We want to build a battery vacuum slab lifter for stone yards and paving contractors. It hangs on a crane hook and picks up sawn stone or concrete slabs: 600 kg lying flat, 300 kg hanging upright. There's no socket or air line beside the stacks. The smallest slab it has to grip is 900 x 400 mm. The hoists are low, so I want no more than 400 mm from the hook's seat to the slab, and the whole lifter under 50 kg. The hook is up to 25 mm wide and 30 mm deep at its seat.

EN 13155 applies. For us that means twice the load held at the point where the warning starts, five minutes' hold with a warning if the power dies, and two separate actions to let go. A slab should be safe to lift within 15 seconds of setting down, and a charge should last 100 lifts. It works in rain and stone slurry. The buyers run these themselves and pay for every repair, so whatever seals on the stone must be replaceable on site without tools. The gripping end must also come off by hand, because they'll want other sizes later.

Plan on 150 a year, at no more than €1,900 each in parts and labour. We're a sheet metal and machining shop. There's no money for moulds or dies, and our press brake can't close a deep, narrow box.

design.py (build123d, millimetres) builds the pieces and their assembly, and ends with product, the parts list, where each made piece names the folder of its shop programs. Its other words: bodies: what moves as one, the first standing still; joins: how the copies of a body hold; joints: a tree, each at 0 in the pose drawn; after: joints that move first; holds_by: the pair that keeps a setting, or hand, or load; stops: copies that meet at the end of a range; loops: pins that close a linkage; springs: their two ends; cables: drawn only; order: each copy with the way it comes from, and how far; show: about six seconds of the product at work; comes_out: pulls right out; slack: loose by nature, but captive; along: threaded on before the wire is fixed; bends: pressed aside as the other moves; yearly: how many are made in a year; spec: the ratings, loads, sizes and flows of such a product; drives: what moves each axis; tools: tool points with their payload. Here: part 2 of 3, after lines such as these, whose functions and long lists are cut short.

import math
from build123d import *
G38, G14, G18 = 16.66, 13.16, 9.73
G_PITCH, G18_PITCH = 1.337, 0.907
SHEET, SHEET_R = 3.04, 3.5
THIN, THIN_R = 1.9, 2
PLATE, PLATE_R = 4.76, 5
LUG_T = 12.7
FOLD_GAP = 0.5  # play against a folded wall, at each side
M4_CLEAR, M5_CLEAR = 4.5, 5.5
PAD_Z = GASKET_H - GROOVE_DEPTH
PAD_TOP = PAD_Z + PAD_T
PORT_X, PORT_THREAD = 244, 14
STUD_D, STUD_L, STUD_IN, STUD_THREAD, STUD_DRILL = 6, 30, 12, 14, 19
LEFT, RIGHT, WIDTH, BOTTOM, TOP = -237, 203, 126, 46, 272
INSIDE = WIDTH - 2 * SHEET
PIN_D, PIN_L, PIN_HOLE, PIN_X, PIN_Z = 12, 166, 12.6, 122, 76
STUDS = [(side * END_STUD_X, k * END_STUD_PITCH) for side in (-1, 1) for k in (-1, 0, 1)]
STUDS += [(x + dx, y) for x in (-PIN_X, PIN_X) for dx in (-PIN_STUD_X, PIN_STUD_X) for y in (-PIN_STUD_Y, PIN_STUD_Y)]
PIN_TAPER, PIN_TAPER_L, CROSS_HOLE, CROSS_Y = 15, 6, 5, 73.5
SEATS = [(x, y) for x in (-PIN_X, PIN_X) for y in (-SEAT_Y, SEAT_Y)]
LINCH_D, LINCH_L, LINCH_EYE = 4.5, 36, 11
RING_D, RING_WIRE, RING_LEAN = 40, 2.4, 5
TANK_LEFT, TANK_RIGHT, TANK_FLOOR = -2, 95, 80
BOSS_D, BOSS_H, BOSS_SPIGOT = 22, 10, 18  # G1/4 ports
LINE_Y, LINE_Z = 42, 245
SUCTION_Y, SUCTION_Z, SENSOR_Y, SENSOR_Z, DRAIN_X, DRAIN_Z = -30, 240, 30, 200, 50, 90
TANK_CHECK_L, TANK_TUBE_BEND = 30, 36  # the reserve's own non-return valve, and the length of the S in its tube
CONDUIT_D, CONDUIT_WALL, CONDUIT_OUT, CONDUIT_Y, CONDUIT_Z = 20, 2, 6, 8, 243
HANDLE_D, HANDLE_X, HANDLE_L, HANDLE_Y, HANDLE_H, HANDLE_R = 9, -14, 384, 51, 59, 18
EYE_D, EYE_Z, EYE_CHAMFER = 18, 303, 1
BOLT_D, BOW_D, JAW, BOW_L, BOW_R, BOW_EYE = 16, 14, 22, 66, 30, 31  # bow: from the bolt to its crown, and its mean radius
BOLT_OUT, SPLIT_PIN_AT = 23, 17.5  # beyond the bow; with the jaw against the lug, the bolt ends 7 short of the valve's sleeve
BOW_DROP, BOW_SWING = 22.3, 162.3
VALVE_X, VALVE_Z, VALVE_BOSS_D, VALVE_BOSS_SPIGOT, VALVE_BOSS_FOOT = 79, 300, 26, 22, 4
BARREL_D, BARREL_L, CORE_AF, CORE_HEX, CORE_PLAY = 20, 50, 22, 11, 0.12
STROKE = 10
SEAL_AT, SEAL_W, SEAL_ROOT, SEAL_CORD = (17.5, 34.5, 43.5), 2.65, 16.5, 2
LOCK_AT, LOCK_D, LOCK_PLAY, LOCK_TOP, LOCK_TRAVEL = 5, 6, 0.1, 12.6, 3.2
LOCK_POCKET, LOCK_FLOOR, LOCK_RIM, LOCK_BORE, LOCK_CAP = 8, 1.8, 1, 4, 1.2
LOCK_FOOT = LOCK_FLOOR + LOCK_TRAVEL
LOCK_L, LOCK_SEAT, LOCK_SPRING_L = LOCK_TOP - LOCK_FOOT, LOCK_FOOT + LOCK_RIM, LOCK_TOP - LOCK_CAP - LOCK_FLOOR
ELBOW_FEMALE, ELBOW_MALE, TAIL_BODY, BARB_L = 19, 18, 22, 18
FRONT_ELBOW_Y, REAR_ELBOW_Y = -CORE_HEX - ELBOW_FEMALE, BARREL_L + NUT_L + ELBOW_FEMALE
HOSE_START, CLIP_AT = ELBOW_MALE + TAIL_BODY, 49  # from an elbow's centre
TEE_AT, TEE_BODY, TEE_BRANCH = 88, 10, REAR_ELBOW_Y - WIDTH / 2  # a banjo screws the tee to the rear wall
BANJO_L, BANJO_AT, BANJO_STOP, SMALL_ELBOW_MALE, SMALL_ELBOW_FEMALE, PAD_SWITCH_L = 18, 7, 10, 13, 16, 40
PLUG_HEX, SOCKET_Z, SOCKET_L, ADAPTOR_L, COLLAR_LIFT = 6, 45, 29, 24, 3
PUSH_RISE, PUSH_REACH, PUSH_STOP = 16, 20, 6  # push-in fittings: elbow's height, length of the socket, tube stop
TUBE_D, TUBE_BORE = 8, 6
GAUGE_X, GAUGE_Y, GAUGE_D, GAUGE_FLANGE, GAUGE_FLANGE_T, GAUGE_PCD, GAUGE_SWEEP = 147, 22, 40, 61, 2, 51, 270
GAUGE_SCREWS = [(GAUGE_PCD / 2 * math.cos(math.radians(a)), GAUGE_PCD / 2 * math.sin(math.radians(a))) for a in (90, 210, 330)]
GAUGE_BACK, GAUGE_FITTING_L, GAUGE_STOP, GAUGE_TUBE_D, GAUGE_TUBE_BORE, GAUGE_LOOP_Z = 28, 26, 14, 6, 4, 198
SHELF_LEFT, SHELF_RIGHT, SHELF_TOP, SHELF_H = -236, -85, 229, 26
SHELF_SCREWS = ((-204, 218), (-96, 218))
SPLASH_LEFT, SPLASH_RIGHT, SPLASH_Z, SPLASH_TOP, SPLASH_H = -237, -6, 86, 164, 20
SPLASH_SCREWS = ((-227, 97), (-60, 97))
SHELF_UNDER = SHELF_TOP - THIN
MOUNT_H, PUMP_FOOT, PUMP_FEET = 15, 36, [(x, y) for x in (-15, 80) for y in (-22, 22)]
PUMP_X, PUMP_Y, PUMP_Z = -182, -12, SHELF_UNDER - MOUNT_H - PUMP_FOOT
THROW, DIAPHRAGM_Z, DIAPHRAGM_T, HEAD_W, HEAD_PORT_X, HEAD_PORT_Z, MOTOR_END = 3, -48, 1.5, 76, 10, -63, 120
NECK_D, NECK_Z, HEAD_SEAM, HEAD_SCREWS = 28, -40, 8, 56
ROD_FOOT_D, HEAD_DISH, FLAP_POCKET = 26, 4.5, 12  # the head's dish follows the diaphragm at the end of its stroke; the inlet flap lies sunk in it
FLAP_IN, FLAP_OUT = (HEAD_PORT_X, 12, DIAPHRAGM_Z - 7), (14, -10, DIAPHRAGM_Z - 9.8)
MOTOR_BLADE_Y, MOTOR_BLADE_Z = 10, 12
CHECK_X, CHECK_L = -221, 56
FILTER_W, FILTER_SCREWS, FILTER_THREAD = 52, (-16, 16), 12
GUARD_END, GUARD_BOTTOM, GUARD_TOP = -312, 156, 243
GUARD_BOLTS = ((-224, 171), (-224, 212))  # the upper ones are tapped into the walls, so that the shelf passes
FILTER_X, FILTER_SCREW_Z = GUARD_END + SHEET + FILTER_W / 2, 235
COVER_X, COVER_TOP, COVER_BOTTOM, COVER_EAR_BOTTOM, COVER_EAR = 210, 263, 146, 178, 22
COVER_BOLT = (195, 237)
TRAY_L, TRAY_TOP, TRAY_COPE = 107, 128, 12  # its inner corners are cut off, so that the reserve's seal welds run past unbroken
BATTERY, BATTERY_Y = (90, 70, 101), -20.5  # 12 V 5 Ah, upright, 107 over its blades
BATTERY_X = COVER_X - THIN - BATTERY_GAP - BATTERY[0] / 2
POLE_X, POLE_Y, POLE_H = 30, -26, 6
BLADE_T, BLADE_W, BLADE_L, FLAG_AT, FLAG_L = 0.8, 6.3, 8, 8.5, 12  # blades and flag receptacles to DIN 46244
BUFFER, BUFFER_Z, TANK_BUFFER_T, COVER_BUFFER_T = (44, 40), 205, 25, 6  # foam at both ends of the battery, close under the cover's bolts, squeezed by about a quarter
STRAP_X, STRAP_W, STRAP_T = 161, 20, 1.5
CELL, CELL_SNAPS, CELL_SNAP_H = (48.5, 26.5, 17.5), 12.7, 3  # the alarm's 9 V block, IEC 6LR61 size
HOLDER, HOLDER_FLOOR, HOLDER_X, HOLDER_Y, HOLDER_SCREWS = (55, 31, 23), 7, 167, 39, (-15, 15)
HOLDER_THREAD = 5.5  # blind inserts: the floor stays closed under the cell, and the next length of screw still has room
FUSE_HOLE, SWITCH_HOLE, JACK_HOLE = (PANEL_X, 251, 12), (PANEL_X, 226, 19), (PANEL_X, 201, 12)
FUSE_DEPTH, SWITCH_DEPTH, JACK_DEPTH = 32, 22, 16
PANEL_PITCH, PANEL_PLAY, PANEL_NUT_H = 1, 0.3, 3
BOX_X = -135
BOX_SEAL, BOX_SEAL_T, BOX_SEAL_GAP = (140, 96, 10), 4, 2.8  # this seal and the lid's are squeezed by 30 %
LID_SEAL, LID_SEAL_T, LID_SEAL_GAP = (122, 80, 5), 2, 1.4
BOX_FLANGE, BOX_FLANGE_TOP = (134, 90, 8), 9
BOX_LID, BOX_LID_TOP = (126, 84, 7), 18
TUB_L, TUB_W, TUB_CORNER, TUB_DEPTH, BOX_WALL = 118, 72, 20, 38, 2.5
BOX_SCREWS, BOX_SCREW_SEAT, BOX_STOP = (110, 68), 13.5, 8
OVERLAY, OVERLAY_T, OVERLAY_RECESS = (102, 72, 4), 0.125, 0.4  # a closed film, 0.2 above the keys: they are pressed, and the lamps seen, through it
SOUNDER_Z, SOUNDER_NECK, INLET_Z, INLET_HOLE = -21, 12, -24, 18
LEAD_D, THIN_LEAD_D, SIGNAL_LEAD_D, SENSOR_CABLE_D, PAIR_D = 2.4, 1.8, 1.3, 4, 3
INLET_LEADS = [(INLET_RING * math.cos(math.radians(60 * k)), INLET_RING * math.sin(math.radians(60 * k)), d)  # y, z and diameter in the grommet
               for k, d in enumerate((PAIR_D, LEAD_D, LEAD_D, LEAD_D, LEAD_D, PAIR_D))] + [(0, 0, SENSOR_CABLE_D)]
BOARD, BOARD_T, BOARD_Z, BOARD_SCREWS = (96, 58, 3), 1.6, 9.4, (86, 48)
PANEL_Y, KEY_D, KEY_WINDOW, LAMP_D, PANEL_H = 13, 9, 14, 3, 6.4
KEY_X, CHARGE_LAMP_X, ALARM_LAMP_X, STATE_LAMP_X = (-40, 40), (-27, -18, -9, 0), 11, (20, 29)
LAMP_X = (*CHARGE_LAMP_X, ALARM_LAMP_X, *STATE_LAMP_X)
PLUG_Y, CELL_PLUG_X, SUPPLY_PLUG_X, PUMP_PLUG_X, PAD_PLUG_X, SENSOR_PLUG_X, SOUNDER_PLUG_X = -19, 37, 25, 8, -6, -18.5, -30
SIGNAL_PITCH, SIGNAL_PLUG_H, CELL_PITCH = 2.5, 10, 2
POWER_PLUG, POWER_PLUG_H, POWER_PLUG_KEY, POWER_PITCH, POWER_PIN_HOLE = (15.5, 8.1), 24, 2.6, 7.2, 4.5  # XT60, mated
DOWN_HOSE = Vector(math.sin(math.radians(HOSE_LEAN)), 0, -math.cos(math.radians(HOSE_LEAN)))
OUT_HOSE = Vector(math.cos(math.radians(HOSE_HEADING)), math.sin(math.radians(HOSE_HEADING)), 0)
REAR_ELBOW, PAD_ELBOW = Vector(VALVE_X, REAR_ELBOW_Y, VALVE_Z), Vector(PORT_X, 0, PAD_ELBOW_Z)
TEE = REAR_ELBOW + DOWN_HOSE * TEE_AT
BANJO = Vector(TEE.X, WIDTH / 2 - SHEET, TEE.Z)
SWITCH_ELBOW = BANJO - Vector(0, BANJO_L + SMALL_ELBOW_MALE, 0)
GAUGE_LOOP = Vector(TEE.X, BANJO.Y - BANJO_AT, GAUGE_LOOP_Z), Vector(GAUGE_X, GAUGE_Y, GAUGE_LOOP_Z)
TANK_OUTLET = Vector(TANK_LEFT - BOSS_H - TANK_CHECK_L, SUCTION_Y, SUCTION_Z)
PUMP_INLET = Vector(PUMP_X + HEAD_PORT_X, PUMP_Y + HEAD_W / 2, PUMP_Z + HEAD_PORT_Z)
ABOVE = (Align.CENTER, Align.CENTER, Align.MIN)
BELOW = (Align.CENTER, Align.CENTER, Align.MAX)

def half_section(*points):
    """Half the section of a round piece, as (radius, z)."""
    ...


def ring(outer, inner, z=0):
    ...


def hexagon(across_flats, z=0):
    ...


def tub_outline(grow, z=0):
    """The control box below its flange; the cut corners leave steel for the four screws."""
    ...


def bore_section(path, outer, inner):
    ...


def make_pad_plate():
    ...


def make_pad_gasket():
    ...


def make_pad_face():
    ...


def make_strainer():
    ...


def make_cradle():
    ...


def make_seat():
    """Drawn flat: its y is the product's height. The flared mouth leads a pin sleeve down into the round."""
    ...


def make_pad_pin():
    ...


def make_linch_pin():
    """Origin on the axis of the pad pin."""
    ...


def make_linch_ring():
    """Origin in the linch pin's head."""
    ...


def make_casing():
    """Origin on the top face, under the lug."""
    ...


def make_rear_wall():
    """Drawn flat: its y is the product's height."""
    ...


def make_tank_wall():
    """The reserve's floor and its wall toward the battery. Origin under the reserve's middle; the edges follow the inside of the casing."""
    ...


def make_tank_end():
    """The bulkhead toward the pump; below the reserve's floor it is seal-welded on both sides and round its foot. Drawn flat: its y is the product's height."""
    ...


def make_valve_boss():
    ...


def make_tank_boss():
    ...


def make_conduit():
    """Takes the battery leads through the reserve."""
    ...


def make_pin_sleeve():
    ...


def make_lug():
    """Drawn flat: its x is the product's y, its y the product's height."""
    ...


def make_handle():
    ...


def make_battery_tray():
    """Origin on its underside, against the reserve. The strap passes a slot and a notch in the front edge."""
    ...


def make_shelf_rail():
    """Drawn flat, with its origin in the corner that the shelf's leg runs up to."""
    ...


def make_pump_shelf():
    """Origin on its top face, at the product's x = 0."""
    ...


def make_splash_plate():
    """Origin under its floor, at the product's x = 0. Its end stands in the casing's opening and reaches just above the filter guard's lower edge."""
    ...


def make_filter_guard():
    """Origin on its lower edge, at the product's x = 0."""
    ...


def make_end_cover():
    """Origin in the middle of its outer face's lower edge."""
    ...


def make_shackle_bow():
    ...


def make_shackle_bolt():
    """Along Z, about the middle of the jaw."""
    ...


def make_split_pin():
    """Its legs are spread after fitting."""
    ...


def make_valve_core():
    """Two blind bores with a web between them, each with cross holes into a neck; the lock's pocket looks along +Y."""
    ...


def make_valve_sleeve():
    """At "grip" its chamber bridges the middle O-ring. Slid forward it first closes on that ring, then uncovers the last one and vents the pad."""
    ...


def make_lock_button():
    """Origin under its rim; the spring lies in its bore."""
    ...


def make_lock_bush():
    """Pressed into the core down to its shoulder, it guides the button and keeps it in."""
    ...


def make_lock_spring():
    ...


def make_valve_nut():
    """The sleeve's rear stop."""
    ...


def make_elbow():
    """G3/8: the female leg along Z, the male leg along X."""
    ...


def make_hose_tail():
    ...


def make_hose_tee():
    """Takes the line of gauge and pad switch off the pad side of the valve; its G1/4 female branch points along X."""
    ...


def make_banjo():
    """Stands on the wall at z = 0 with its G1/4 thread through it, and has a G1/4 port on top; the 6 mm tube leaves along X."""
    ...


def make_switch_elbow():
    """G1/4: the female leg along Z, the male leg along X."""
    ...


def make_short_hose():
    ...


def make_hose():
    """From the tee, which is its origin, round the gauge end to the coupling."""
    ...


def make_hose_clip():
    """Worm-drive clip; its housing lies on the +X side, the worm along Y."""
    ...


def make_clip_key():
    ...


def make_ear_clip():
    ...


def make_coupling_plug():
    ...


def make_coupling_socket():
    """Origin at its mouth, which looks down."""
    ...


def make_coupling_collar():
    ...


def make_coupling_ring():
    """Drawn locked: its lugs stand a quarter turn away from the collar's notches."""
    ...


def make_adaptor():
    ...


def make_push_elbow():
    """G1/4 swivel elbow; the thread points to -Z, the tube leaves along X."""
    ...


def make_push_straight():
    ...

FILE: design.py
def make_gauge_fitting():
    """Hangs from z = 0: G1/8 female above, the 6 mm tube below."""
    with BuildPart() as fitting:
        extrude(hexagon(14), -10)
        Cylinder(5.5, GAUGE_FITTING_L, align=BELOW)
        CounterBoreHole(GAUGE_TUBE_BORE / 2, G18 / 2, 8.5)
        extrude(ring(GAUGE_TUBE_D, 0, -GAUGE_STOP), -GAUGE_FITTING_L, mode=Mode.SUBTRACT)
    return fitting.part


def bent_tube(start, corner, end, radius, outer, inner):
    """A tube with one bend, whose corner is the origin."""
    with BuildPart() as tube:
        with BuildLine() as path:
            FilletPolyline(start - corner, (0, 0, 0), end - corner, radius=radius)
        sweep(bore_section(path.wire(), outer, inner), path.wire())
    return tube.part


PUMP_TUBE_CORNER = Vector(CHECK_X, LINE_Y, PUMP_INLET.Z)


def make_tank_tube():
    """From the reserve's valve, which is its origin, out to the side of the control box and on to the filter."""
    end, way = Vector(FILTER_X + PUSH_STOP, -LINE_Y, LINE_Z) - TANK_OUTLET, Vector(-1, 0, 0)
    beside = Vector(-PUSH_REACH - TANK_TUBE_BEND, end.Y, end.Z)
    with BuildPart() as tube:
        with BuildLine() as path:
            first = Line(way * PUSH_STOP, way * PUSH_REACH)
            out = TangentArc(first @ 1, (first @ 1 + beside) / 2, tangent=way)
            TangentArc(out @ 1, beside, tangent=out % 1)
            Line(beside, end)
        sweep(bore_section(path.wire(), TUBE_D, TUBE_BORE), path.wire())
    return tube.part


def make_filter_tube():
    with BuildPart() as tube:
        extrude(ring(TUBE_D, TUBE_BORE), CHECK_X - FILTER_X - 2 * PUSH_STOP)
    return tube.part


def make_pump_tube():
    return bent_tube(Vector(CHECK_X, LINE_Y, SHELF_UNDER - CHECK_L - PUSH_STOP), PUMP_TUBE_CORNER, Vector(PUMP_INLET.X - PUSH_STOP, LINE_Y, PUMP_INLET.Z), 25, TUBE_D, TUBE_BORE)


def make_gauge_tube():
    """A U from the banjo to the gauge; origin in the middle of its bend."""
    radius = (GAUGE_LOOP[1] - GAUGE_LOOP[0]).length / 2
    with BuildPart() as tube:
        with BuildLine(Plane.XZ) as path:
            Line((-radius, TEE.Z - BANJO_STOP - GAUGE_LOOP_Z), (-radius, 0))
            ThreePointArc((-radius, 0), (0, -radius), (radius, 0))
            Line((radius, 0), (radius, TOP - GAUGE_BACK - GAUGE_STOP - GAUGE_LOOP_Z))
        sweep(bore_section(path.wire(), GAUGE_TUBE_D, GAUGE_TUBE_BORE), path.wire())
    return tube.part


def grommet(hole, bore, panel):
    """Fills a hole in a panel that lies from z = 0 up."""
    lip = hole / 2 + 2
    with BuildPart() as rubber:
        revolve(half_section((bore / 2, -2), (lip - 1, -2), (lip, 0), (hole / 2, 0), (hole / 2, panel), (lip, panel), (lip - 1, panel + 2), (bore / 2, panel + 2)), Axis.Z)
    return rubber.part


def make_box_grommet():
    """A slit grommet with a hole for each lead, which it grips."""
    with BuildPart() as rubber:
        add(grommet(INLET_HOLE + 0.6, 0, BOX_WALL))
        for y, z, d in INLET_LEADS:
            with Locations((y, -z)):
                Hole(d / 2)
    return rubber.part


def make_conduit_bush():
    bore = CONDUIT_D / 2 - CONDUIT_WALL
    with BuildPart() as bush:
        revolve(half_section((bore - 1.5, -8), (bore - 0.5, -8), (bore + 0.3, -6), (bore + 0.3, 0), (CONDUIT_D / 2, 0), (CONDUIT_D / 2, 2), (bore - 0.5, 2), (bore - 1.5, 1)), Axis.Z)
    return bush.part


# ---------------------------------------------------------------- gauge: origin under its flange

def make_gauge_case():
    with BuildPart() as case:
        revolve(half_section((0, -22), (GAUGE_D / 2, -22), (GAUGE_D / 2, 0), (GAUGE_FLANGE / 2, 0), (GAUGE_FLANGE / 2, GAUGE_FLANGE_T - 0.5), (GAUGE_FLANGE / 2 - 0.5, GAUGE_FLANGE_T),
                             (21, GAUGE_FLANGE_T), (20, 3), (17.5, 3), (17.5, 2.4), (18.5, 2.4), (18.5, -1), (0, -1)), Axis.Z)
        with Locations((0, 0, -GAUGE_BACK)):
            Box(12, 12, 6, align=ABOVE)
            Cylinder(G18 / 2, 8, align=BELOW)
            Cylinder(1.5, 16, mode=Mode.SUBTRACT)
        with Locations(*GAUGE_SCREWS):
            Hole(1.7)
        Hole(1.03, 10)
    return case.part


def make_gauge_dial():
    with BuildPart() as dial:
        extrude(ring(37, 4, -1), 0.6)
        with BuildSketch(Plane.XY.offset(-0.4)):
            with PolarLocations(15, 11, start_angle=-45, angular_range=GAUGE_SWEEP, endpoint=True):
                Rectangle(4, 0.6)
        extrude(amount=-0.3, mode=Mode.SUBTRACT)
    return dial.part


def make_gauge_needle():
    with BuildPart() as needle:
        with BuildSketch():
            Polygon((-5, -1.2), (15, -0.3), (15, 0.3), (-5, 1.2), align=None)
            Circle(2.5)
        extrude(amount=0.8)
        Cylinder(1, 10, align=BELOW)
    return needle.part


def make_gauge_lens():
    with BuildPart() as lens:
        extrude(ring(37, 0, 1.2), 1.2)
    return lens.part


# ---------------------------------------------------------------- pump: shaft along X, origin in the plane of the rod

def along_shaft(*points):
    """Half the section of a round part of the pump, as (x, radius)."""
    with BuildSketch() as sketch:
        Polygon(*points, align=None)
    return sketch.sketch


def make_pump_crankcase():
    with BuildPart() as case:
        revolve(along_shaft((-27, 0), (-27, 34), (26, 34), (26, 0)), Axis.X)
        with Locations((-0.5, 0, 0)):
            Box(53, 62, -DIAPHRAGM_Z, align=BELOW)
        with BuildSketch(Plane.XY.offset(DIAPHRAGM_Z)):
            RectangleRounded(HEAD_W, HEAD_W, 14)
        extrude(amount=7)
        with BuildSketch(Plane.XY.offset(PUMP_FOOT)):
            with Locations((32.5, 0)):
                RectangleRounded(113, 60, 8)
        extrude(amount=-5)
        with Locations(*[(x, y, PUMP_FOOT) for x, y in PUMP_FEET]):
            Cylinder(4.5, 8, align=BELOW)
            Hole(2, 8)
        revolve(along_shaft((-27, 0), (-27, 28), (15, 28), (15, 11), (22, 11), (22, 6), (26, 6), (26, 0)), Axis.X, mode=Mode.SUBTRACT)
        with Locations((-5, 0, 0)):
            Box(40, 44, 36, align=BELOW, mode=Mode.SUBTRACT)
        extrude(ring(60, 0, DIAPHRAGM_Z), 3.5, mode=Mode.SUBTRACT)
        extrude(ring(NECK_D + 0.15, 0, DIAPHRAGM_Z), 14, mode=Mode.SUBTRACT)
    return case.part


def make_pump_cover():
    with BuildPart() as cover:
        revolve(along_shaft((-31, 0), (-31, 28), (-29, 31), (-27, 31), (-27, 28), (-23, 28), (-23, 26), (-29, 26), (-29, 0)), Axis.X)
    return cover.part


def make_pump_motor():
    """Can, magnets and end shield, with two blade terminals."""
    with BuildPart() as motor:
        revolve(along_shaft((26, 28), (26, 30.5), (MOTOR_END - 3, 30.5), (MOTOR_END, 27.5), (MOTOR_END, 0), (117, 0), (117, 6), (115, 6), (115, 11), (108, 11),
                            (108, 28), (88, 28), (88, 21.5), (36, 21.5), (36, 28)), Axis.X)
        with Locations(*[(MOTOR_END + BLADE_L / 2, y, MOTOR_BLADE_Z) for y in (-MOTOR_BLADE_Y, MOTOR_BLADE_Y)]):
            Box(BLADE_L, BLADE_T, BLADE_W)
    return motor.part


def make_pump_rotor():
    """Shaft, armature, commutator, eccentric and counterweight; the eccentric points along +Y."""
    with BuildPart() as rotor:
        revolve(along_shaft((-14, 0), (-14, 4), (22, 4), (22, 5), (32, 5), (32, 16), (38, 21), (86, 21), (92, 16), (92, 9), (105, 9), (105, 5), (108, 5), (108, 4), (116, 4), (116, 0)), Axis.X)
        with BuildSketch(Plane.YZ):
            with Locations((THROW, 0)):
                Circle(8.5)
        extrude(amount=5, both=True)
        with BuildSketch(Plane.YZ.offset(-6)):
            Circle(18)
            with Locations((26, 0)):
                Rectangle(40, 40, mode=Mode.SUBTRACT)
        extrude(amount=-6)
    return rotor.part


def make_pump_rod():
    """Origin in its big end; the foot carries the diaphragm."""
    with BuildPart() as rod:
        Cylinder(20.5, 10, rotation=(0, 90, 0))
        with BuildSketch(Plane.YZ):
            Polygon((-9, -15), (-THROW - 5, DIAPHRAGM_Z + 2), (-THROW + 5, DIAPHRAGM_Z + 2), (7, -15), align=None)
        extrude(amount=4, both=True)
        with Locations((0, -THROW, DIAPHRAGM_Z)):
            Cylinder(ROD_FOOT_D / 2, 2, align=ABOVE)
        with Locations((0, -THROW, NECK_Z)):
            Cylinder(NECK_D / 2, 1.2)
        Cylinder(17.5, 10, rotation=(0, 90, 0), mode=Mode.SUBTRACT)
    return rod.part


def make_pump_diaphragm():
    with BuildPart() as diaphragm:
        extrude(ring(70, 0, DIAPHRAGM_Z), -DIAPHRAGM_T)
    return diaphragm.part


def make_pump_head():
    """Chamber, valve seats and two G1/4 ports: inlet toward +Y, outlet toward +X."""
    seat, rim = DIAPHRAGM_Z - 0.8 * DIAPHRAGM_T, DIAPHRAGM_Z - DIAPHRAGM_T
    with BuildPart() as head:
        with BuildSketch(Plane.XY.offset(DIAPHRAGM_Z)):
            RectangleRounded(HEAD_W, HEAD_W, 14)
        extrude(amount=-25)
        chamfer(head.edges().group_by(Axis.Z)[0], 2)
        with BuildSketch(Plane.XY.offset(DIAPHRAGM_Z - HEAD_SEAM)):  # seam between valve plate and cover
            Rectangle(2 * HEAD_W, 2 * HEAD_W)
            RectangleRounded(HEAD_W - 1.6, HEAD_W - 1.6, 13.2, mode=Mode.SUBTRACT)
        extrude(amount=0.8, mode=Mode.SUBTRACT)
        with Locations(*[place * Pos(0, 0, DIAPHRAGM_Z - 25) * Rot(180, 0, 0) for place in GridLocations(HEAD_SCREWS, HEAD_SCREWS, 2, 2)]):
            add(make_socket_screw(5, 5, 8.5, 5, 4, 0.5))
        revolve(half_section((0, DIAPHRAGM_Z), (35, DIAPHRAGM_Z), (35, seat), (30, seat), (30, rim), (ROD_FOOT_D / 2, rim - HEAD_DISH), (0, rim - HEAD_DISH)), Axis.Z, mode=Mode.SUBTRACT)
        with Locations(FLAP_IN):
            Cylinder(FLAP_POCKET / 2, HEAD_DISH, align=ABOVE, mode=Mode.SUBTRACT)
        with Locations(FLAP_IN[:2] + (HEAD_PORT_Z,), FLAP_OUT[:2] + (HEAD_PORT_Z,)):
            Cylinder(3, 12, align=ABOVE, mode=Mode.SUBTRACT)
        with Locations(FLAP_OUT[:2] + (FLAP_OUT[2] + 0.8,)):
            Cylinder(6.5, 9, align=BELOW, mode=Mode.SUBTRACT)
        with Locations(Plane((HEAD_PORT_X, HEAD_W / 2, HEAD_PORT_Z), z_dir=(0, 1, 0)), Plane((HEAD_W / 2, FLAP_OUT[1], HEAD_PORT_Z), z_dir=(1, 0, 0))):
            Cylinder(G14 / 2, 9, align=BELOW, mode=Mode.SUBTRACT)
            Cylinder(4, 28, align=BELOW, mode=Mode.SUBTRACT)
    return head.part


def make_pump_flap():
    with BuildPart() as flap:
        extrude(ring(10, 0), 0.8)
    return flap.part


def make_rubber_mount():
    with BuildPart() as mount:
        Cylinder(7.5, MOUNT_H, align=ABOVE)
        Cylinder(2, 6, align=BELOW)
        extrude(ring(4, 0, MOUNT_H), -6, mode=Mode.SUBTRACT)
    return mount.part


def make_silencer():
    with BuildPart() as silencer:
        extrude(hexagon(16), 4)
        revolve(half_section((0, -8), (G14 / 2, -8), (G14 / 2, 4), (5, 24), (0, 24)), Axis.Z)
        extrude(ring(7, 0, -8), 29, mode=Mode.SUBTRACT)
    return silencer.part


# ---------------------------------------------------------------- filter, non-return valve, vacuum switch and drain

def make_filter_head():
    """Origin on the line of its two G1/4 ports: air comes in at -Y, passes the bowl and leaves at +Y."""
    half = LINE_Y - PUSH_RISE
    with BuildPart() as head:
        revolve(half_section((0, -16), (25, -16), (25, -6), (22, 2), (14, 7), (8, 7), (8, 12), (5, 15), (0, 15)), Axis.Z)
        Cylinder(9, 2 * half, rotation=(90, 0, 0))
        with Locations((-FILTER_W / 2, 0, -16)):
            Box(20, 42, 12, align=(Align.MIN, Align.CENTER, Align.MIN))
        with Locations(Plane((0, -half, 0), z_dir=(0, -1, 0)), Plane((0, half, 0), z_dir=(0, 1, 0))):
            Cylinder(G14 / 2, 9, align=BELOW, mode=Mode.SUBTRACT)
        Cylinder(4, half, rotation=(-90, 0, 0), align=ABOVE, mode=Mode.SUBTRACT)
        with Locations((0, 0, 4), (0, -16, 4)):
            Cylinder(4.5, 20, align=BELOW, mode=Mode.SUBTRACT)
        with Locations(*[(-FILTER_W / 2, y, FILTER_SCREW_Z - LINE_Z) for y in FILTER_SCREWS]):
            Cylinder(2.5, FILTER_THREAD, rotation=(0, 90, 0), align=ABOVE, mode=Mode.SUBTRACT)
    return head.part


def make_filter_bowl():
    with BuildPart() as bowl:
        revolve(half_section((21.5, -16), (25, -16), (25, -26), (23.5, -26), (22, -68), (14, -78), (0, -78), (0, -76), (13, -76), (20, -67)), Axis.Z)
    return bowl.part


def make_filter_element():
    with BuildPart() as element:
        revolve(half_section((8, -16), (10.5, -16), (10.5, -62), (0, -62), (0, -60), (8, -60)), Axis.Z)
        with Locations((0, 0, -39)):
            with PolarLocations(9, 6):
                Box(6, 5, 34, mode=Mode.SUBTRACT)
    return element.part


def make_check_valve():
    """Hangs from z = 0, G1/4 at both ends; it passes air downward only."""
    with BuildPart() as valve:
        extrude(hexagon(19), -CHECK_L)
        with Locations((0, 0, -7)):
            Cylinder(12, CHECK_L - 16, align=BELOW)
        extrude(ring(G14, 0), -9, mode=Mode.SUBTRACT)
        extrude(ring(G14, 0, -CHECK_L), 9, mode=Mode.SUBTRACT)
        Hole(4)
    return valve.part


def make_tank_check_valve():
    """Screwed straight into the reserve, so that no tube, bowl or push-in joint of the suction line holds the load; air leaves along Z only."""
    with BuildPart() as valve:
        extrude(hexagon(19), TANK_CHECK_L)
        Cylinder(G14 / 2, 9, align=BELOW)
        with Locations((0, 0, TANK_CHECK_L)):
            CounterBoreHole(4, G14 / 2, 9)
    return valve.part


def make_vacuum_switch():
    """The cable leaves its cap along X."""
    with BuildPart() as switch:
        extrude(hexagon(22), 8)
        revolve(half_section((0, -9), (G14 / 2, -9), (G14 / 2, 8), (11, 8), (11, 44), (9, 46), (0, 46)), Axis.Z)
        with Locations((0, 0, 37)):
            Cylinder(5, 20, rotation=(0, 90, 0), align=ABOVE)
        extrude(ring(4, 0, -9), 10, mode=Mode.SUBTRACT)
    return switch.part


def make_pad_switch():
    """A diaphragm switch that needs no supply; the cable leaves the end of its cap."""
    with BuildPart() as switch:
        extrude(hexagon(19), 8)
        revolve(half_section((0, -9), (G14 / 2, -9), (G14 / 2, 8), (9, 8), (9, PAD_SWITCH_L - 8), (4, PAD_SWITCH_L - 4), (4, PAD_SWITCH_L), (0, PAD_SWITCH_L)), Axis.Z)
        extrude(ring(4, 0, -9), 10, mode=Mode.SUBTRACT)
    return switch.part


def make_drain_plug():
    """Only a spanner opens it, as that would vent a held slab."""
    with BuildPart() as plug:
        revolve(half_section((0, -9), (G14 / 2, -9), (G14 / 2, 0), (9, 0), (9, 3), (0, 3)), Axis.Z)
        extrude(hexagon(13, 3), 6)
    return plug.part


# ---------------------------------------------------------------- control box: origin on the casing's top face

def foam_seal(outline, grow, thickness):
    """A frame round the tub and round the stops of the four screws."""
    with BuildPart() as seal:
        with BuildSketch():
            RectangleRounded(*outline)
            add(tub_outline(grow), mode=Mode.SUBTRACT)
            with GridLocations(*BOX_SCREWS, 2, 2):
                Circle(BOX_STOP / 2 + 0.2, mode=Mode.SUBTRACT)
        extrude(amount=thickness)
    return seal.part


def make_box_seal():
    return foam_seal(BOX_SEAL, 0.2, BOX_SEAL_T)


def make_lid_seal():
    return foam_seal(LID_SEAL, 0.5 - BOX_WALL, LID_SEAL_T)


def make_control_box():
    with BuildPart() as box:
        with BuildSketch(Plane.XY.offset(BOX_SEAL_GAP)):
            RectangleRounded(*BOX_FLANGE)
        extrude(amount=BOX_FLANGE_TOP - BOX_SEAL_GAP)
        fillet(box.edges().group_by(Axis.Z)[-1], 2)
        extrude(tub_outline(0, -TUB_DEPTH), TUB_DEPTH + BOX_SEAL_GAP)
        extrude(tub_outline(-BOX_WALL, BOX_WALL - TUB_DEPTH), TUB_DEPTH + BOX_FLANGE_TOP, mode=Mode.SUBTRACT)
        with BuildSketch(Plane.XY.offset(BOX_FLANGE_TOP)):  # bed of the lid's seal
            RectangleRounded(LID_SEAL[0] + 0.6, LID_SEAL[1] + 0.6, LID_SEAL[2])
        extrude(amount=-LID_SEAL_GAP, mode=Mode.SUBTRACT)
        with GridLocations(*BOX_SCREWS, 2, 2):  # stops that set the squeeze of both seals
            Cylinder(BOX_STOP / 2, BOX_FLANGE_TOP, align=ABOVE)
            Hole(M4_CLEAR / 2)
        with Locations((0, 0, BOARD_Z)):  # the board's posts
            with GridLocations(*BOARD_SCREWS, 2, 2):
                Cylinder(3.5, BOARD_Z + TUB_DEPTH - 1, align=BELOW)
                Hole(1.15, 11)
        with Locations((-TUB_L / 2, 0, SOUNDER_Z)):
            Cylinder(SOUNDER_NECK / 2 + 0.2, 4 * BOX_WALL, rotation=(0, 90, 0), mode=Mode.SUBTRACT)
        with Locations((TUB_L / 2, 0, INLET_Z)):
            Cylinder(INLET_HOLE / 2, 4 * BOX_WALL, rotation=(0, 90, 0), mode=Mode.SUBTRACT)
    return box.part


def make_control_lid():
    length, width, corner = BOX_LID
    with BuildPart() as lid:
        with BuildSketch(Plane.XY.offset(BOX_FLANGE_TOP)):
            RectangleRounded(length, width, corner)
        extrude(amount=BOX_LID_TOP - BOX_FLANGE_TOP, taper=5)
        fillet(lid.edges().group_by(Axis.Z)[-1], 1.5)
        with BuildSketch(Plane.XY.offset(BOX_FLANGE_TOP)) as hollow:
            Rectangle(length - 11, width - 11)
            with GridLocations(*BOX_SCREWS, 2, 2):
                Circle(BOX_STOP / 2 + 3, mode=Mode.SUBTRACT)
            fillet(hollow.vertices(), 1.5)
        extrude(amount=BOX_LID_TOP - BOX_FLANGE_TOP - BOX_WALL, mode=Mode.SUBTRACT)
        with BuildSketch(Plane.XY.offset(BOX_LID_TOP)):
            RectangleRounded(OVERLAY[0] + 0.6, OVERLAY[1] + 0.6, OVERLAY[2])
        extrude(amount=-OVERLAY_RECESS, mode=Mode.SUBTRACT)
        with Locations((0, 0, BOX_LID_TOP)):
            with GridLocations(*BOX_SCREWS, 2, 2):
                CounterBoreHole(M4_CLEAR / 2, 3.8, BOX_LID_TOP - BOX_SCREW_SEAT)
            with Locations(*[(x, PANEL_Y) for x in KEY_X]):
                Hole(KEY_WINDOW / 2)
            with Locations(*[(x, PANEL_Y) for x in LAMP_X]):
                Hole(LAMP_D / 2 + 0.6)
    return lid.part


def make_overlay():
    with BuildPart() as film:
        with BuildSketch():
            RectangleRounded(*OVERLAY)
        extrude(amount=OVERLAY_T)
    return film.part


def make_board():
    with BuildPart() as board:
        with BuildSketch():
            RectangleRounded(*BOARD)
            with GridLocations(*BOARD_SCREWS, 2, 2):
                Circle(1.6, mode=Mode.SUBTRACT)
            with Locations((SUPPLY_PLUG_X, PLUG_Y), (PUMP_PLUG_X, PLUG_Y)):
                with GridLocations(POWER_PITCH, 0, 2, 1):
                    Circle(POWER_PIN_HOLE / 2, mode=Mode.SUBTRACT)
        extrude(amount=BOARD_T)
    return board.part


def make_key():
    with BuildPart() as key:
        Box(6, 6, 3.5, align=ABOVE)
        revolve(half_section((0, 3.5), (1.7, 3.5), (1.7, 4.2), (KEY_D / 2, 4.2), (KEY_D / 2, PANEL_H - 0.6), (KEY_D / 2 - 1, PANEL_H), (0, PANEL_H)), Axis.Z)
    return key.part


def make_lamp():
    with BuildPart() as lamp:
        Cylinder(LAMP_D / 2, PANEL_H, align=ABOVE)
        fillet(lamp.edges().sort_by(Axis.Z)[-1], 1.3)
        Cylinder(2, 2, align=ABOVE)
    return lamp.part


def keyed_plug(poles, pitch, depth, height):
    """A header with its plug in it, hanging under the board; the latch keys it."""
    with BuildPart() as plug:
        Box((poles + 0.3) * pitch + 1, depth, height, align=BELOW)
        with Locations((0, depth / 2, -height / 4)):
            Box(pitch, 2, height / 2, align=BELOW)
    return plug.part


def make_power_plug():
    """An XT60 pair, hanging under the board; the chamfers at its minus pole key it."""
    with BuildPart() as plug:
        Box(*POWER_PLUG, POWER_PLUG_H, align=BELOW)
        chamfer(plug.edges().filter_by(Axis.Z).group_by(Axis.X)[-1], POWER_PLUG_KEY)
    return plug.part


def make_sensor_plug():
    return keyed_plug(4, SIGNAL_PITCH, 5.7, SIGNAL_PLUG_H)


def make_pad_plug():
    return keyed_plug(3, SIGNAL_PITCH, 5.7, SIGNAL_PLUG_H)


def make_cell_plug():
    return keyed_plug(2, CELL_PITCH, 4.5, SIGNAL_PLUG_H)


def make_sounder_plug():
    return keyed_plug(2, SIGNAL_PITCH, 5.7, SIGNAL_PLUG_H)


def make_sounder():
    with BuildPart() as sounder:
        revolve(half_section((0, -8), (SOUNDER_NECK / 2, -8), (SOUNDER_NECK / 2, 0), (14, 0), (14, 25), (16, 25), (16, 29), (15, 30), (3, 30), (3, 24), (0, 24)), Axis.Z)
    return sounder.part


# ---------------------------------------------------------------- battery and panel parts

def make_battery():
    """Origin in the middle of its base; the two blades lie over the front of its top and point to the rear."""
    with BuildPart() as battery:
        Box(*BATTERY, align=ABOVE)
        fillet(battery.edges().filter_by(Axis.Z), 3)
        with Locations(*[(x, POLE_Y, BATTERY[2] + POLE_H) for x in (-POLE_X, POLE_X)]):
            Box(BLADE_W, 4, POLE_H, align=(Align.CENTER, Align.MAX, Align.MAX))
            Box(BLADE_W, BLADE_L, BLADE_T, align=(Align.CENTER, Align.MIN, Align.MAX))
    return battery.part


def make_receptacle():
    """An insulated flag: the blade enters along Z, the lead leaves along Y."""
    with BuildPart() as receptacle:
        Box(4, 9, FLAG_AT + 2.5, align=ABOVE)
        with Locations((0, 0, FLAG_AT)):
            Box(4, FLAG_L, 5, align=(Align.CENTER, Align.MIN, Align.CENTER))
        Box(BLADE_T - 0.04, BLADE_W, BLADE_L, align=ABOVE, mode=Mode.SUBTRACT)
    return receptacle.part


def make_alarm_cell():
    """Lies on z = 0 with its snaps toward -X."""
    with BuildPart() as cell:
        with Locations((CELL_SNAP_H / 2, 0, 0)):
            Box(CELL[0] - CELL_SNAP_H, *CELL[1:], align=ABOVE)
        fillet(cell.edges().filter_by(Axis.X), 2)
        with Locations(*[(-CELL[0] / 2, y, CELL[2] / 2) for y in (-CELL_SNAPS / 2, CELL_SNAPS / 2)]):
            Cylinder(3.5, CELL_SNAP_H, rotation=(0, 90, 0), align=ABOVE)
    return cell.part


def make_cell_holder():
    """Its springy sides clip the cell, and its cable leaves the end with the contacts."""
    with BuildPart() as holder:
        Box(*HOLDER, align=ABOVE)
        fillet(holder.edges().filter_by(Axis.Z), 2)
        with Locations((0, 0, HOLDER_FLOOR)):
            Box(*CELL, align=ABOVE, mode=Mode.SUBTRACT)
        with Locations((0, 0, HOLDER[2] / 2)):  # for finger and thumb
            Box(18, HOLDER[1], HOLDER[2], align=ABOVE, mode=Mode.SUBTRACT)
        with Locations(*[(x, 0) for x in HOLDER_SCREWS]):
            Cylinder(1.5, HOLDER_THREAD, align=ABOVE, mode=Mode.SUBTRACT)
    return holder.part


def make_buffer(thickness):
    with BuildPart() as foam:
        Box(*BUFFER, thickness, align=ABOVE)
    return foam.part


def make_strap():
    """Round the battery and under the tray."""
    width, height = BATTERY[1], BATTERY[2] + SHEET
    with BuildPart() as strap:
        with BuildSketch(Plane.YZ):
            RectangleRounded(width + 2 * STRAP_T, height + 2 * STRAP_T, STRAP_T + 0.5)
            RectangleRounded(width, height, 0.5, mode=Mode.SUBTRACT)
        extrude(amount=STRAP_W / 2, both=True)
    return strap.part


def panel_part(thread, head_d, head_h, depth):
    """A round part that goes through the wall from outside and takes a nut, with two blades behind."""
    with BuildPart() as part:
        revolve(half_section((0, -depth), (thread / 2 - 1, -depth), (thread / 2 - 1, -8), (thread / 2, -8), (thread / 2, 0), (head_d / 2, 0), (head_d / 2, 2),
                             (head_d / 2 - 2, 2), (head_d / 2 - 2, head_h - 0.5), (head_d / 2 - 2.5, head_h), (0, head_h)), Axis.Z)
        with Locations((-thread / 4, 0, -depth), (thread / 4, 0, -depth)):
            Box(BLADE_T, BLADE_W, BLADE_L, align=BELOW)
    return part.part


def make_fuse_holder():
    return panel_part(FUSE_HOLE[2], 16, 10, FUSE_DEPTH)


def make_main_switch():
    """Its button lies sunk in a guard ring, where a knock doesn't reach it."""
    with BuildPart() as switch:
        add(panel_part(SWITCH_HOLE[2], 25, 8, SWITCH_DEPTH))
        extrude(ring(16, 0, 8), -4, mode=Mode.SUBTRACT)
    return switch.part


def make_charge_socket():
    return panel_part(JACK_HOLE[2], 16, 5, JACK_DEPTH)


# ---------------------------------------------------------------- standard parts

def make_hex_bolt(d, length, across_flats, head):
    with BuildPart() as bolt:
        extrude(hexagon(across_flats), head)
        Cylinder(d / 2, length, align=BELOW)
    return bolt.part


def make_socket_screw(d, length, head_d, head, key, crown):
    """Cap or button head: crown is the radius of the head's upper edge."""
    with BuildPart() as screw:
        Cylinder(head_d / 2, head, align=ABOVE)
        fillet(screw.edges().sort_by(Axis.Z)[-1], crown)
        extrude(hexagon(key, head), -0.6 * head, mode=Mode.SUBTRACT)
        Cylinder(d / 2, length, align=BELOW)
    return screw.part


def make_tapping_screw():
    with BuildPart() as screw:
        revolve(half_section((0, -9.5), (0.3, -9.5), (1.45, -7.2), (1.45, 0), (2.75, 0), (2.75, 1.4), (1.8, 2.4), (0, 2.4)), Axis.Z)
    return screw.part


def make_nut(d, across_flats, height):
    corner = across_flats * 0.58
    with BuildPart() as nut:
        extrude(hexagon(across_flats), height)
        revolve(half_section((d / 2, 0), (across_flats / 2 - 0.1, 0), (corner, d / 10), (corner, height - d / 10), (across_flats / 2 - 0.1, height), (d / 2, height)), Axis.Z, mode=Mode.INTERSECT)
    return nut.part


def make_stud_nut():
    """With a nylon insert."""
    with BuildPart() as nut:
        add(make_nut(STUD_D, 10, 5.2))
        revolve(half_section((STUD_D / 2, 5.2), (4.7, 5.2), (4, 7), (STUD_D / 2, 7)), Axis.Z)
    return nut.part


def make_panel_nut(d, across_flats):
    with BuildPart() as nut:
        extrude(hexagon(across_flats), PANEL_NUT_H)
        Hole(d / 2)
    return nut.part


def make_round(outer, inner, length):
    """Washers, studs and ball bearings."""
    with BuildPart() as part:
        extrude(ring(outer, inner), length)
    return part.part


def make_o_ring():
    with BuildPart() as seal:
        Torus((SEAL_ROOT + SEAL_CORD) / 2, SEAL_CORD / 2)
    return seal.part


# ---------------------------------------------------------------- assembly

X, Y, Z = Vector(1, 0, 0), Vector(0, 1, 0), Vector(0, 0, 1)
SIDES = (-1, 1)
PANEL = {"Fuse holder": (*FUSE_HOLE, FUSE_DEPTH), "Main switch": (*SWITCH_HOLE, SWITCH_DEPTH), "Charge socket": (*JACK_HOLE, JACK_DEPTH)}
# Each blade: its part, its root, the way it points and the way its lead leaves. Of a pair, the plus or the feed comes first
BLADES = [("Battery", Vector(BATTERY_X - side * POLE_X, BATTERY_Y + POLE_Y, TRAY_TOP + BATTERY[2] + POLE_H - BLADE_T / 2), Y, X * side) for side in SIDES]
BLADES += [(name, Vector(x, WIDTH / 2 - depth, z - side * thread / 4), -Y, X) for name, (x, z, thread, depth) in PANEL.items() for side in SIDES]
BLADES += [("Pump motor", Vector(PUMP_X + MOTOR_END, PUMP_Y + side * MOTOR_BLADE_Y, PUMP_Z + MOTOR_BLADE_Z), X, -Z) for side in SIDES]


def at(origin, z_dir=Z, x_dir=None):
    """Puts a piece's origin there, with its Z and X along these ways."""
    return Plane(origin, x_dir=x_dir or (Y if abs(z_dir.X) > 0.99 else X), z_dir=z_dir).location


def on_wall(x, z, side, out=0):
    return at((x, side * (WIDTH / 2 + out), z), Y * side)


def behind_wall(x, z, side, depth=SHEET):
    return at((x, side * (WIDTH / 2 - depth), z), -Y * side)


if __name__ == "__main__":
    top, box, gauge = Pos(0, 0, TOP), Pos(BOX_X, 0, TOP), Pos(GAUGE_X, GAUGE_Y, TOP)
    pump, filter_ = Pos(PUMP_X, PUMP_Y, PUMP_Z), Pos(FILTER_X, 0, LINE_Z)
    shackle_bolt = at((0, 0, EYE_Z), X)
    valve = at((VALVE_X, 0, VALVE_Z), Y, Z)
    lock = at((VALVE_X, LOCK_AT, VALVE_Z), X)
    board_top, board_under = box * Pos(0, 0, BOARD_Z + BOARD_T), box * Pos(0, PLUG_Y, BOARD_Z)
    battery, holder = Pos(BATTERY_X, BATTERY_Y, TRAY_TOP), Pos(HOLDER_X, HOLDER_Y, TRAY_TOP)
    linches = [Pos(x, side * CROSS_Y, PIN_Z) * Rot(0, 0, 90 + 90 * side) for side in SIDES for x in (-PIN_X, PIN_X)]
    clips = [at(REAR_ELBOW + DOWN_HOSE * CLIP_AT, DOWN_HOSE, Y), at(PAD_ELBOW + OUT_HOSE * CLIP_AT, -OUT_HOSE, Z.cross(OUT_HOSE) - Z)]
    tank_ports = [at((TANK_LEFT, SUCTION_Y, SUCTION_Z), -X), at((TANK_LEFT, SENSOR_Y, SENSOR_Z), -X, Z), on_wall(DRAIN_X, DRAIN_Z, 1)]
    wall_bolts = [(x, z, side, SHEET + FOLD_GAP) for x, z in GUARD_BOLTS for side in SIDES] + [(*COVER_BOLT, side, THIN + FOLD_GAP) for side in SIDES]

    stud, stud_washer, stud_nut = make_round(STUD_D, 0, -STUD_L), make_round(12, 6.4, 1.6), make_stud_nut()
    pad_pin, linch_pin, linch_ring, pin_sleeve, tank_boss = make_pad_pin(), make_linch_pin(), make_linch_ring(), make_pin_sleeve(), make_tank_boss()
    elbow, hose_tail, hose_clip, ear_clip = make_elbow(), make_hose_tail(), make_hose_clip(), make_ear_clip()
    push_elbow, push_straight, o_ring, conduit_bush = make_push_elbow(), make_push_straight(), make_o_ring(), make_conduit_bush()
    rubber_mount, pump_flap, shaft_bearing = make_rubber_mount(), make_pump_flap(), make_round(22, 8, 7)

    key, lamp, power_plug, receptacle, board_screw = make_key(), make_lamp(), make_power_plug(), make_receptacle(), make_tapping_screw()
    wall_bolt, wall_washer, wall_nut, lid_nut = make_hex_bolt(5, 12, 8, 3.5), make_round(10, 5.3, 1), make_nut(5, 8, 4.7), make_nut(4, 7, 3.2)
    shelf_screw, filter_screw = make_socket_screw(5, 10, 9.5, 2.75, 3, 2.3), make_socket_screw(5, 12, 9.5, 2.75, 3, 2.3)
    mount_screw, small_screw = make_socket_screw(4, 6, 7.6, 2.2, 2.5, 1.8), make_socket_screw(3, 6, 5.7, 1.65, 2, 1.3)
    lid_screw, seat, shelf_rail = make_socket_screw(4, 20, 7, 4, 3, 0.4), make_seat(), make_shelf_rail()

    assembly = Compound(children=[
        Pos(0, 0, PAD_Z) * make_pad_plate(),  # Pad plate-1
        Location() * make_pad_gasket(),  # Pad gasket-1
        at((0, 0, PAD_Z), -Z) * make_pad_face(),  # Pad face-1
        Pos(PORT_X, 0, PAD_Z) * make_strainer(),  # Strainer-1
        Pos(0, 0, PAD_TOP) * make_cradle(),  # Cradle-1
        *[at((x, y + PLATE / 2, 0), -Y) * seat for x, y in SEATS],  # Seat
        *[Pos(x, y, PAD_TOP - STUD_IN + STUD_L) * stud for x, y in STUDS],  # Stud
        *[Pos(x, y, PAD_TOP + PLATE) * stud_washer for x, y in STUDS],  # Stud washer
        *[Pos(x, y, PAD_TOP + PLATE + 1.6) * stud_nut for x, y in STUDS],  # Stud nut
        Pos(PORT_X, 0, PAD_TOP) * make_coupling_plug(),  # Coupling plug-1
        *[at((x, 0, PIN_Z), Y) * pad_pin for x in (-PIN_X, PIN_X)],  # Pad pin
        *[place * linch_pin for place in linches],  # Linch pin
        *[place * Pos(0, 0, LINCH_EYE) * Rot(-RING_LEAN, 0, 0) * linch_ring for place in linches],  # Linch ring

        top * make_casing(),  # Casing-1
        at((0, WIDTH / 2, 0), -Y) * make_rear_wall(),  # Rear wall-1
        Pos((TANK_LEFT + TANK_RIGHT) / 2, 0, TANK_FLOOR) * make_tank_wall(),  # Tank wall-1
        at((TANK_LEFT, 0, 0), X) * make_tank_end(),  # Tank end-1
        *[place * tank_boss for place in tank_ports],  # Tank boss
        at((TANK_LEFT - CONDUIT_OUT, CONDUIT_Y, CONDUIT_Z), X) * make_conduit(),  # Conduit-1
        Pos(VALVE_X, FRONT_ELBOW_Y, TOP) * make_valve_boss(),  # Valve boss-1
        *[at((x, 0, PIN_Z), Y) * pin_sleeve for x in (-PIN_X, PIN_X)],  # Pin sleeve
        at((-LUG_T / 2, 0, 0), X) * make_lug(),  # Lug-1
        Pos(HANDLE_X, HANDLE_Y, TOP) * make_handle(),  # Handle-1
        Pos(TANK_RIGHT, 0, TRAY_TOP - SHEET) * make_battery_tray(),  # Battery tray-1
        *[at((SHELF_RIGHT, side * (INSIDE - PLATE) / 2 + PLATE / 2, SHELF_TOP - SHELF_H), -Y) * shelf_rail for side in SIDES],  # Shelf rail
        *[behind_wall(x, z, side) * wall_nut for x, z in (GUARD_BOLTS[0], COVER_BOLT) for side in SIDES],  # Wall nut
        *[box * place * at((0, 0, -SHEET), -Z) * lid_nut for place in GridLocations(*BOX_SCREWS, 2, 2)],  # Lid nut

        Pos(0, 0, EYE_Z) * Rot(90 + BOW_DROP, 0, 0) * make_shackle_bow(),  # Shackle bow-1
        shackle_bolt * make_shackle_bolt(),  # Shackle bolt-1
        shackle_bolt * Pos(0, 0, JAW / 2 + BOW_D) * make_nut(BOLT_D, 24, 14.8),  # Shackle nut-1
        shackle_bolt * Pos(0, 0, JAW / 2 + BOW_D + SPLIT_PIN_AT) * make_split_pin(),  # Split pin-1

        valve * make_valve_core(),  # Valve core-1
        valve * Pos(0, 0, STROKE) * make_valve_sleeve(),  # Valve sleeve-1
        *[valve * Pos(0, 0, z) * o_ring for z in SEAL_AT],  # Valve O-ring
        lock * Pos(0, 0, LOCK_FLOOR) * make_lock_spring(),  # Lock spring-1
        lock * Pos(0, 0, LOCK_FOOT) * make_lock_button(),  # Lock button-1
        lock * Pos(0, 0, LOCK_SEAT) * make_lock_bush(),  # Lock bush-1
        valve * Pos(0, 0, BARREL_L) * make_valve_nut(),  # Valve nut-1
        at((VALVE_X, FRONT_ELBOW_Y, VALVE_Z), Y, -Z) * elbow,  # Elbow-1
        at(REAR_ELBOW, -Y, DOWN_HOSE) * elbow,  # Elbow-2
        at(PAD_ELBOW, -Z, OUT_HOSE) * elbow,  # Elbow-3
        at(REAR_ELBOW + DOWN_HOSE * ELBOW_MALE, DOWN_HOSE, Y) * hose_tail,  # Hose tail-1
        at(PAD_ELBOW + OUT_HOSE * ELBOW_MALE, OUT_HOSE, Z) * hose_tail,  # Hose tail-2
        at(REAR_ELBOW + DOWN_HOSE * HOSE_START, DOWN_HOSE, Y) * make_short_hose(),  # Short hose-1
        at(TEE, DOWN_HOSE, -Y) * make_hose_tee(),  # Hose tee-1
        Pos(TEE) * make_hose(),  # Hose-1
        *[place * hose_clip for place in clips],  # Hose clip
        clips[1] * make_clip_key(),  # Clip key-1
        *[at(TEE + DOWN_HOSE * side * (TEE_BODY + 8), DOWN_HOSE, Y) * ear_clip for side in SIDES],  # Ear clip
        Pos(PORT_X, 0, SOCKET_Z + SOCKET_L) * make_adaptor(),  # Adaptor-1
        Pos(PORT_X, 0, SOCKET_Z) * make_coupling_socket(),  # Coupling socket-1
        Pos(PORT_X, 0, SOCKET_Z) * make_coupling_collar(),  # Coupling collar-1
        Pos(PORT_X, 0, SOCKET_Z) * make_coupling_ring(),  # Coupling ring-1

        gauge * make_gauge_case(),  # Gauge case-1
        gauge * make_gauge_dial(),  # Gauge dial-1
        gauge * Rot(0, 0, -45) * make_gauge_needle(),  # Gauge needle-1
        gauge * make_gauge_lens(),  # Gauge lens-1
        *[gauge * Pos(x, y, GAUGE_FLANGE_T) * small_screw for x, y in GAUGE_SCREWS],  # Gauge screw
        gauge * Pos(0, 0, -GAUGE_BACK) * make_gauge_fitting(),  # Gauge fitting-1
        at((GAUGE_LOOP[0] + GAUGE_LOOP[1]) / 2, Z, GAUGE_LOOP[1] - GAUGE_LOOP[0]) * make_gauge_tube(),  # Gauge tube-1
        at(BANJO, -Y, -Z) * make_banjo(),  # Banjo-1
        at(SWITCH_ELBOW, -Z, Y) * make_switch_elbow(),  # Switch elbow-1
        at(SWITCH_ELBOW - Z * SMALL_ELBOW_FEMALE, -Z) * make_pad_switch(),  # Pad switch-1

        Pos(0, 0, SHELF_TOP) * make_pump_shelf(),  # Pump shelf-1
        *[behind_wall(x, z, side, SHEET + FOLD_GAP + THIN) * wall_nut for side in SIDES for x, z in SHELF_SCREWS],  # Shelf nut
        *[on_wall(x, z, side) * shelf_screw for side in SIDES for x, z in SHELF_SCREWS],  # Shelf screw
        Pos(0, 0, SPLASH_Z) * make_splash_plate(),  # Splash plate-1
        *[behind_wall(x, z, side, SHEET + FOLD_GAP + THIN) * wall_nut for side in SIDES for x, z in SPLASH_SCREWS],  # Splash nut
        *[on_wall(x, z, side) * shelf_screw for side in SIDES for x, z in SPLASH_SCREWS],  # Splash screw
        *[pump * Pos(x, y, PUMP_FOOT) * rubber_mount for x, y in PUMP_FEET],  # Rubber mount
        *[Pos(PUMP_X + x, PUMP_Y + y, SHELF_TOP) * mount_screw for x, y in PUMP_FEET],  # Mount screw
        pump * make_pump_crankcase(),  # Pump crankcase-1
        pump * make_pump_cover(),  # Pump cover-1
        pump * make_pump_motor(),  # Pump motor-1
        pump * make_pump_rotor(),  # Pump rotor-1
        *[pump * at((x, 0, 0), X) * shaft_bearing for x in (15, 108)],  # Pump shaft bearing
        pump * at((-5, THROW, 0), X) * make_round(35, 17, 10),  # Pump rod bearing-1
        pump * Pos(0, THROW, 0) * make_pump_rod(),  # Pump rod-1
        pump * make_pump_diaphragm(),  # Pump diaphragm-1
        pump * make_pump_head(),  # Pump head-1
        *[pump * Pos(place) * pump_flap for place in (FLAP_IN, FLAP_OUT)],  # Pump flap
        pump * at((HEAD_W / 2, FLAP_OUT[1], HEAD_PORT_Z), X) * make_silencer(),  # Silencer-1
        Pos(CHECK_X, LINE_Y, SHELF_UNDER) * make_check_valve(),  # Non-return valve-1
        *[at((FILTER_X, side * (LINE_Y - PUSH_RISE), LINE_Z), Y * side) * push_elbow for side in SIDES],  # Push-in elbow
        at((CHECK_X, LINE_Y, SHELF_TOP), Z, -X) * push_elbow,  # Push-in elbow-3
        at(PUMP_INLET, Y, -X) * push_elbow,  # Push-in elbow-4
        tank_ports[0] * Pos(0, 0, BOSS_H) * make_tank_check_valve(),  # Reserve non-return valve-1
        at(TANK_OUTLET, -X) * push_straight,  # Push-in straight-1
        at((CHECK_X, LINE_Y, SHELF_UNDER - CHECK_L), -Z) * push_straight,  # Push-in straight-2
        Pos(TANK_OUTLET) * make_tank_tube(),  # Tank tube-1
        at((FILTER_X + PUSH_STOP, LINE_Y, LINE_Z), X) * make_filter_tube(),  # Filter tube-1
        Pos(PUMP_TUBE_CORNER) * make_pump_tube(),  # Pump tube-1
        tank_ports[1] * Pos(0, 0, BOSS_H) * make_vacuum_switch(),  # Vacuum switch-1
        tank_ports[2] * Pos(0, 0, BOSS_H) * make_drain_plug(),  # Drain plug-1
        filter_ * make_filter_head(),  # Filter head-1
        filter_ * make_filter_bowl(),  # Filter bowl-1
        filter_ * make_filter_element(),  # Filter element-1
        *[at((GUARD_END, y, FILTER_SCREW_Z), -X) * filter_screw for y in FILTER_SCREWS],  # Filter screw
        Pos(0, 0, GUARD_BOTTOM) * make_filter_guard(),  # Filter guard-1
        Pos(COVER_X, 0, COVER_BOTTOM) * make_end_cover(),  # End cover-1
        *[on_wall(x, z, side, out) * wall_washer for x, z, side, out in wall_bolts],  # Wall washer
        *[on_wall(x, z, side, out + 1) * wall_bolt for x, z, side, out in wall_bolts],  # Wall bolt

        box * make_box_seal(),  # Box seal-1
        box * make_control_box(),  # Control box-1
        box * Pos(0, 0, BOX_FLANGE_TOP - LID_SEAL_GAP) * make_lid_seal(),  # Lid seal-1
        box * make_control_lid(),  # Control lid-1
        box * Pos(0, 0, BOX_LID_TOP - OVERLAY_RECESS) * make_overlay(),  # Overlay-1
        *[box * Pos(0, 0, BOX_SCREW_SEAT) * place * lid_screw for place in GridLocations(*BOX_SCREWS, 2, 2)],  # Lid screw
        box * Pos(0, 0, BOARD_Z) * make_board(),  # Board-1
        *[board_top * place * board_screw for place in GridLocations(*BOARD_SCREWS, 2, 2)],  # Board screw
        *[board_top * Pos(x, PANEL_Y) * key for x in KEY_X],  # Key
        *[board_top * Pos(x, PANEL_Y) * lamp for x in (*CHARGE_LAMP_X, STATE_LAMP_X[1])],  # Green lamp
        board_top * Pos(ALARM_LAMP_X, PANEL_Y) * lamp,  # Red lamp-1
        board_top * Pos(STATE_LAMP_X[0], PANEL_Y) * lamp,  # Blue lamp-1
        *[board_under * Pos(x, 0) * Rot(0, 0, turn) * power_plug for x, turn in ((SUPPLY_PLUG_X, 0), (PUMP_PLUG_X, 180))],  # Power plug
        board_under * Pos(SENSOR_PLUG_X, 0) * make_sensor_plug(),  # Sensor plug-1
        board_under * Pos(SOUNDER_PLUG_X, 0) * make_sounder_plug(),  # Sounder plug-1
        board_under * Pos(PAD_PLUG_X, 0) * make_pad_plug(),  # Pad plug-1
        board_under * Pos(CELL_PLUG_X, 0) * make_cell_plug(),  # Cell plug-1
        box * at((-TUB_L / 2, 0, SOUNDER_Z), -X) * make_sounder(),  # Sounder-1
        box * at((BOX_WALL - TUB_L / 2, 0, SOUNDER_Z), X) * make_panel_nut(SOUNDER_NECK, 16),  # Sounder nut-1
        box * at((TUB_L / 2, 0, INLET_Z), -X) * make_box_grommet(),  # Box grommet-1

        battery * make_battery(),  # Battery-1
        *[at(root, way, lead.cross(way)) * receptacle for _, root, way, lead in BLADES],  # Receptacle
        Pos(STRAP_X, BATTERY_Y, TRAY_TOP + (BATTERY[2] - SHEET) / 2) * make_strap(),  # Strap-1
        holder * make_cell_holder(),  # Cell holder-1
        holder * Pos(0, 0, HOLDER_FLOOR) * make_alarm_cell(),  # Alarm cell-1
        *[holder * at((x, 0, -SHEET), -Z) * small_screw for x in HOLDER_SCREWS],  # Holder screw
        at((TANK_RIGHT, BATTERY_Y, BUFFER_Z), X) * make_buffer(TANK_BUFFER_T),  # Tank buffer-1
        at((COVER_X - THIN, BATTERY_Y, BUFFER_Z), -X) * make_buffer(COVER_BUFFER_T),  # Buffer-1
        at((TANK_LEFT - CONDUIT_OUT, CONDUIT_Y, CONDUIT_Z), -X) * conduit_bush,  # Conduit bush-1
        at((TANK_RIGHT + CONDUIT_OUT, CONDUIT_Y, CONDUIT_Z), X) * conduit_bush,  # Conduit bush-2
        on_wall(*FUSE_HOLE[:2], 1) * Rot(0, 0, 90) * make_fuse_holder(),  # Fuse holder-1
        on_wall(*SWITCH_HOLE[:2], 1) * Rot(0, 0, 90) * make_main_switch(),  # Main switch-1
        on_wall(*JACK_HOLE[:2], 1) * Rot(0, 0, 90) * make_charge_socket(),  # Charge socket-1
        behind_wall(*FUSE_HOLE[:2], 1) * make_panel_nut(FUSE_HOLE[2], 15),  # Fuse holder nut-1
        behind_wall(*SWITCH_HOLE[:2], 1) * make_panel_nut(SWITCH_HOLE[2], 22),  # Main switch nut-1
        behind_wall(*JACK_HOLE[:2], 1) * make_panel_nut(JACK_HOLE[2], 15),  # Charge socket nut-1
    ])

# ---------------------------------------------------------------- product

def copies(*names, **counts):
    """Copy names: one of each name, and so many of each counted piece."""
    return [f"{name}-1" for name in names] + [f"{name.replace('_', ' ')}-{k + 1}" for name, count in counts.items() for k in range(count)]


def made(name, material, finish, **more):
    return {name: {"folder": name.lower().replace(" ", "_"), "material": material, "finish": finish, **more}}


def bought(name, what, finish=None, material=None, grams=None, **more):
    return {name: {key: value for key, value in {"bought": what, "finish": finish, "material": material, "grams": grams, **more}.items() if value}}


def male(d, start, end, pitch=G_PITCH):
    return {"male": True, "d": d, "pitch": pitch, "from": start, "to": end}


def female(d, start, end, pitch=G_PITCH):
    return {"male": False, "d": d, "pitch": pitch, "from": start, "to": end}


def z_to(z):
    return [0, 0, z]


def put(names, way=None, travel=30, **more):
    return {"put": names, **({"from": list(way), "travel": travel} if way else {}), **more}


def wire(colour, *points, d=LEAD_D):
    """A lead through these points of the body; a point may carry its direction as a second vector."""
    return {"d": d, "finish": f"{colour} plastic", "through": [["body", list(p[:3]), *([list(p[3])] if len(p) > 3 else [])] for p in points]}


ZINC, NICKEL, STEEL = "zinc steel", "nickel", "mild steel S235"
PUMP = "DC motor 12 V 72 W with diaphragm vacuum pump, 35 L/min, -80 kPa"
SHACKLE = "bow shackle 2 t with 16 mm bolt, nut and split pin"
GAUGE = "vacuum gauge 40 mm, 0 to -1 bar, front flange, G1/8 back"
FILTER = "vacuum filter G1/4 with clear bowl and M5 brass inserts"
COUPLING = "quick coupling DN 7.2, G3/8, free flow, with lock ring that is turned before the collar slides"
LINCH = "ring linch pin 4.5 x 36"
CLIP = "worm-drive hose clip 12-20"
SOUNDER = "panel sounder 12 V 0.3 W, 95 dB, works down to 6 V, with nut"
FUSE = "sealed panel fuse holder M12 with nut and 10 A time-lag fuse"
SWITCH = "sealed latching push switch M19 with guard ring and nut, 12 V 20 A, 50 A inrush"
JACK = "capped charging socket 5.5 x 2.1, M12 with nut, 12 V 10 A"
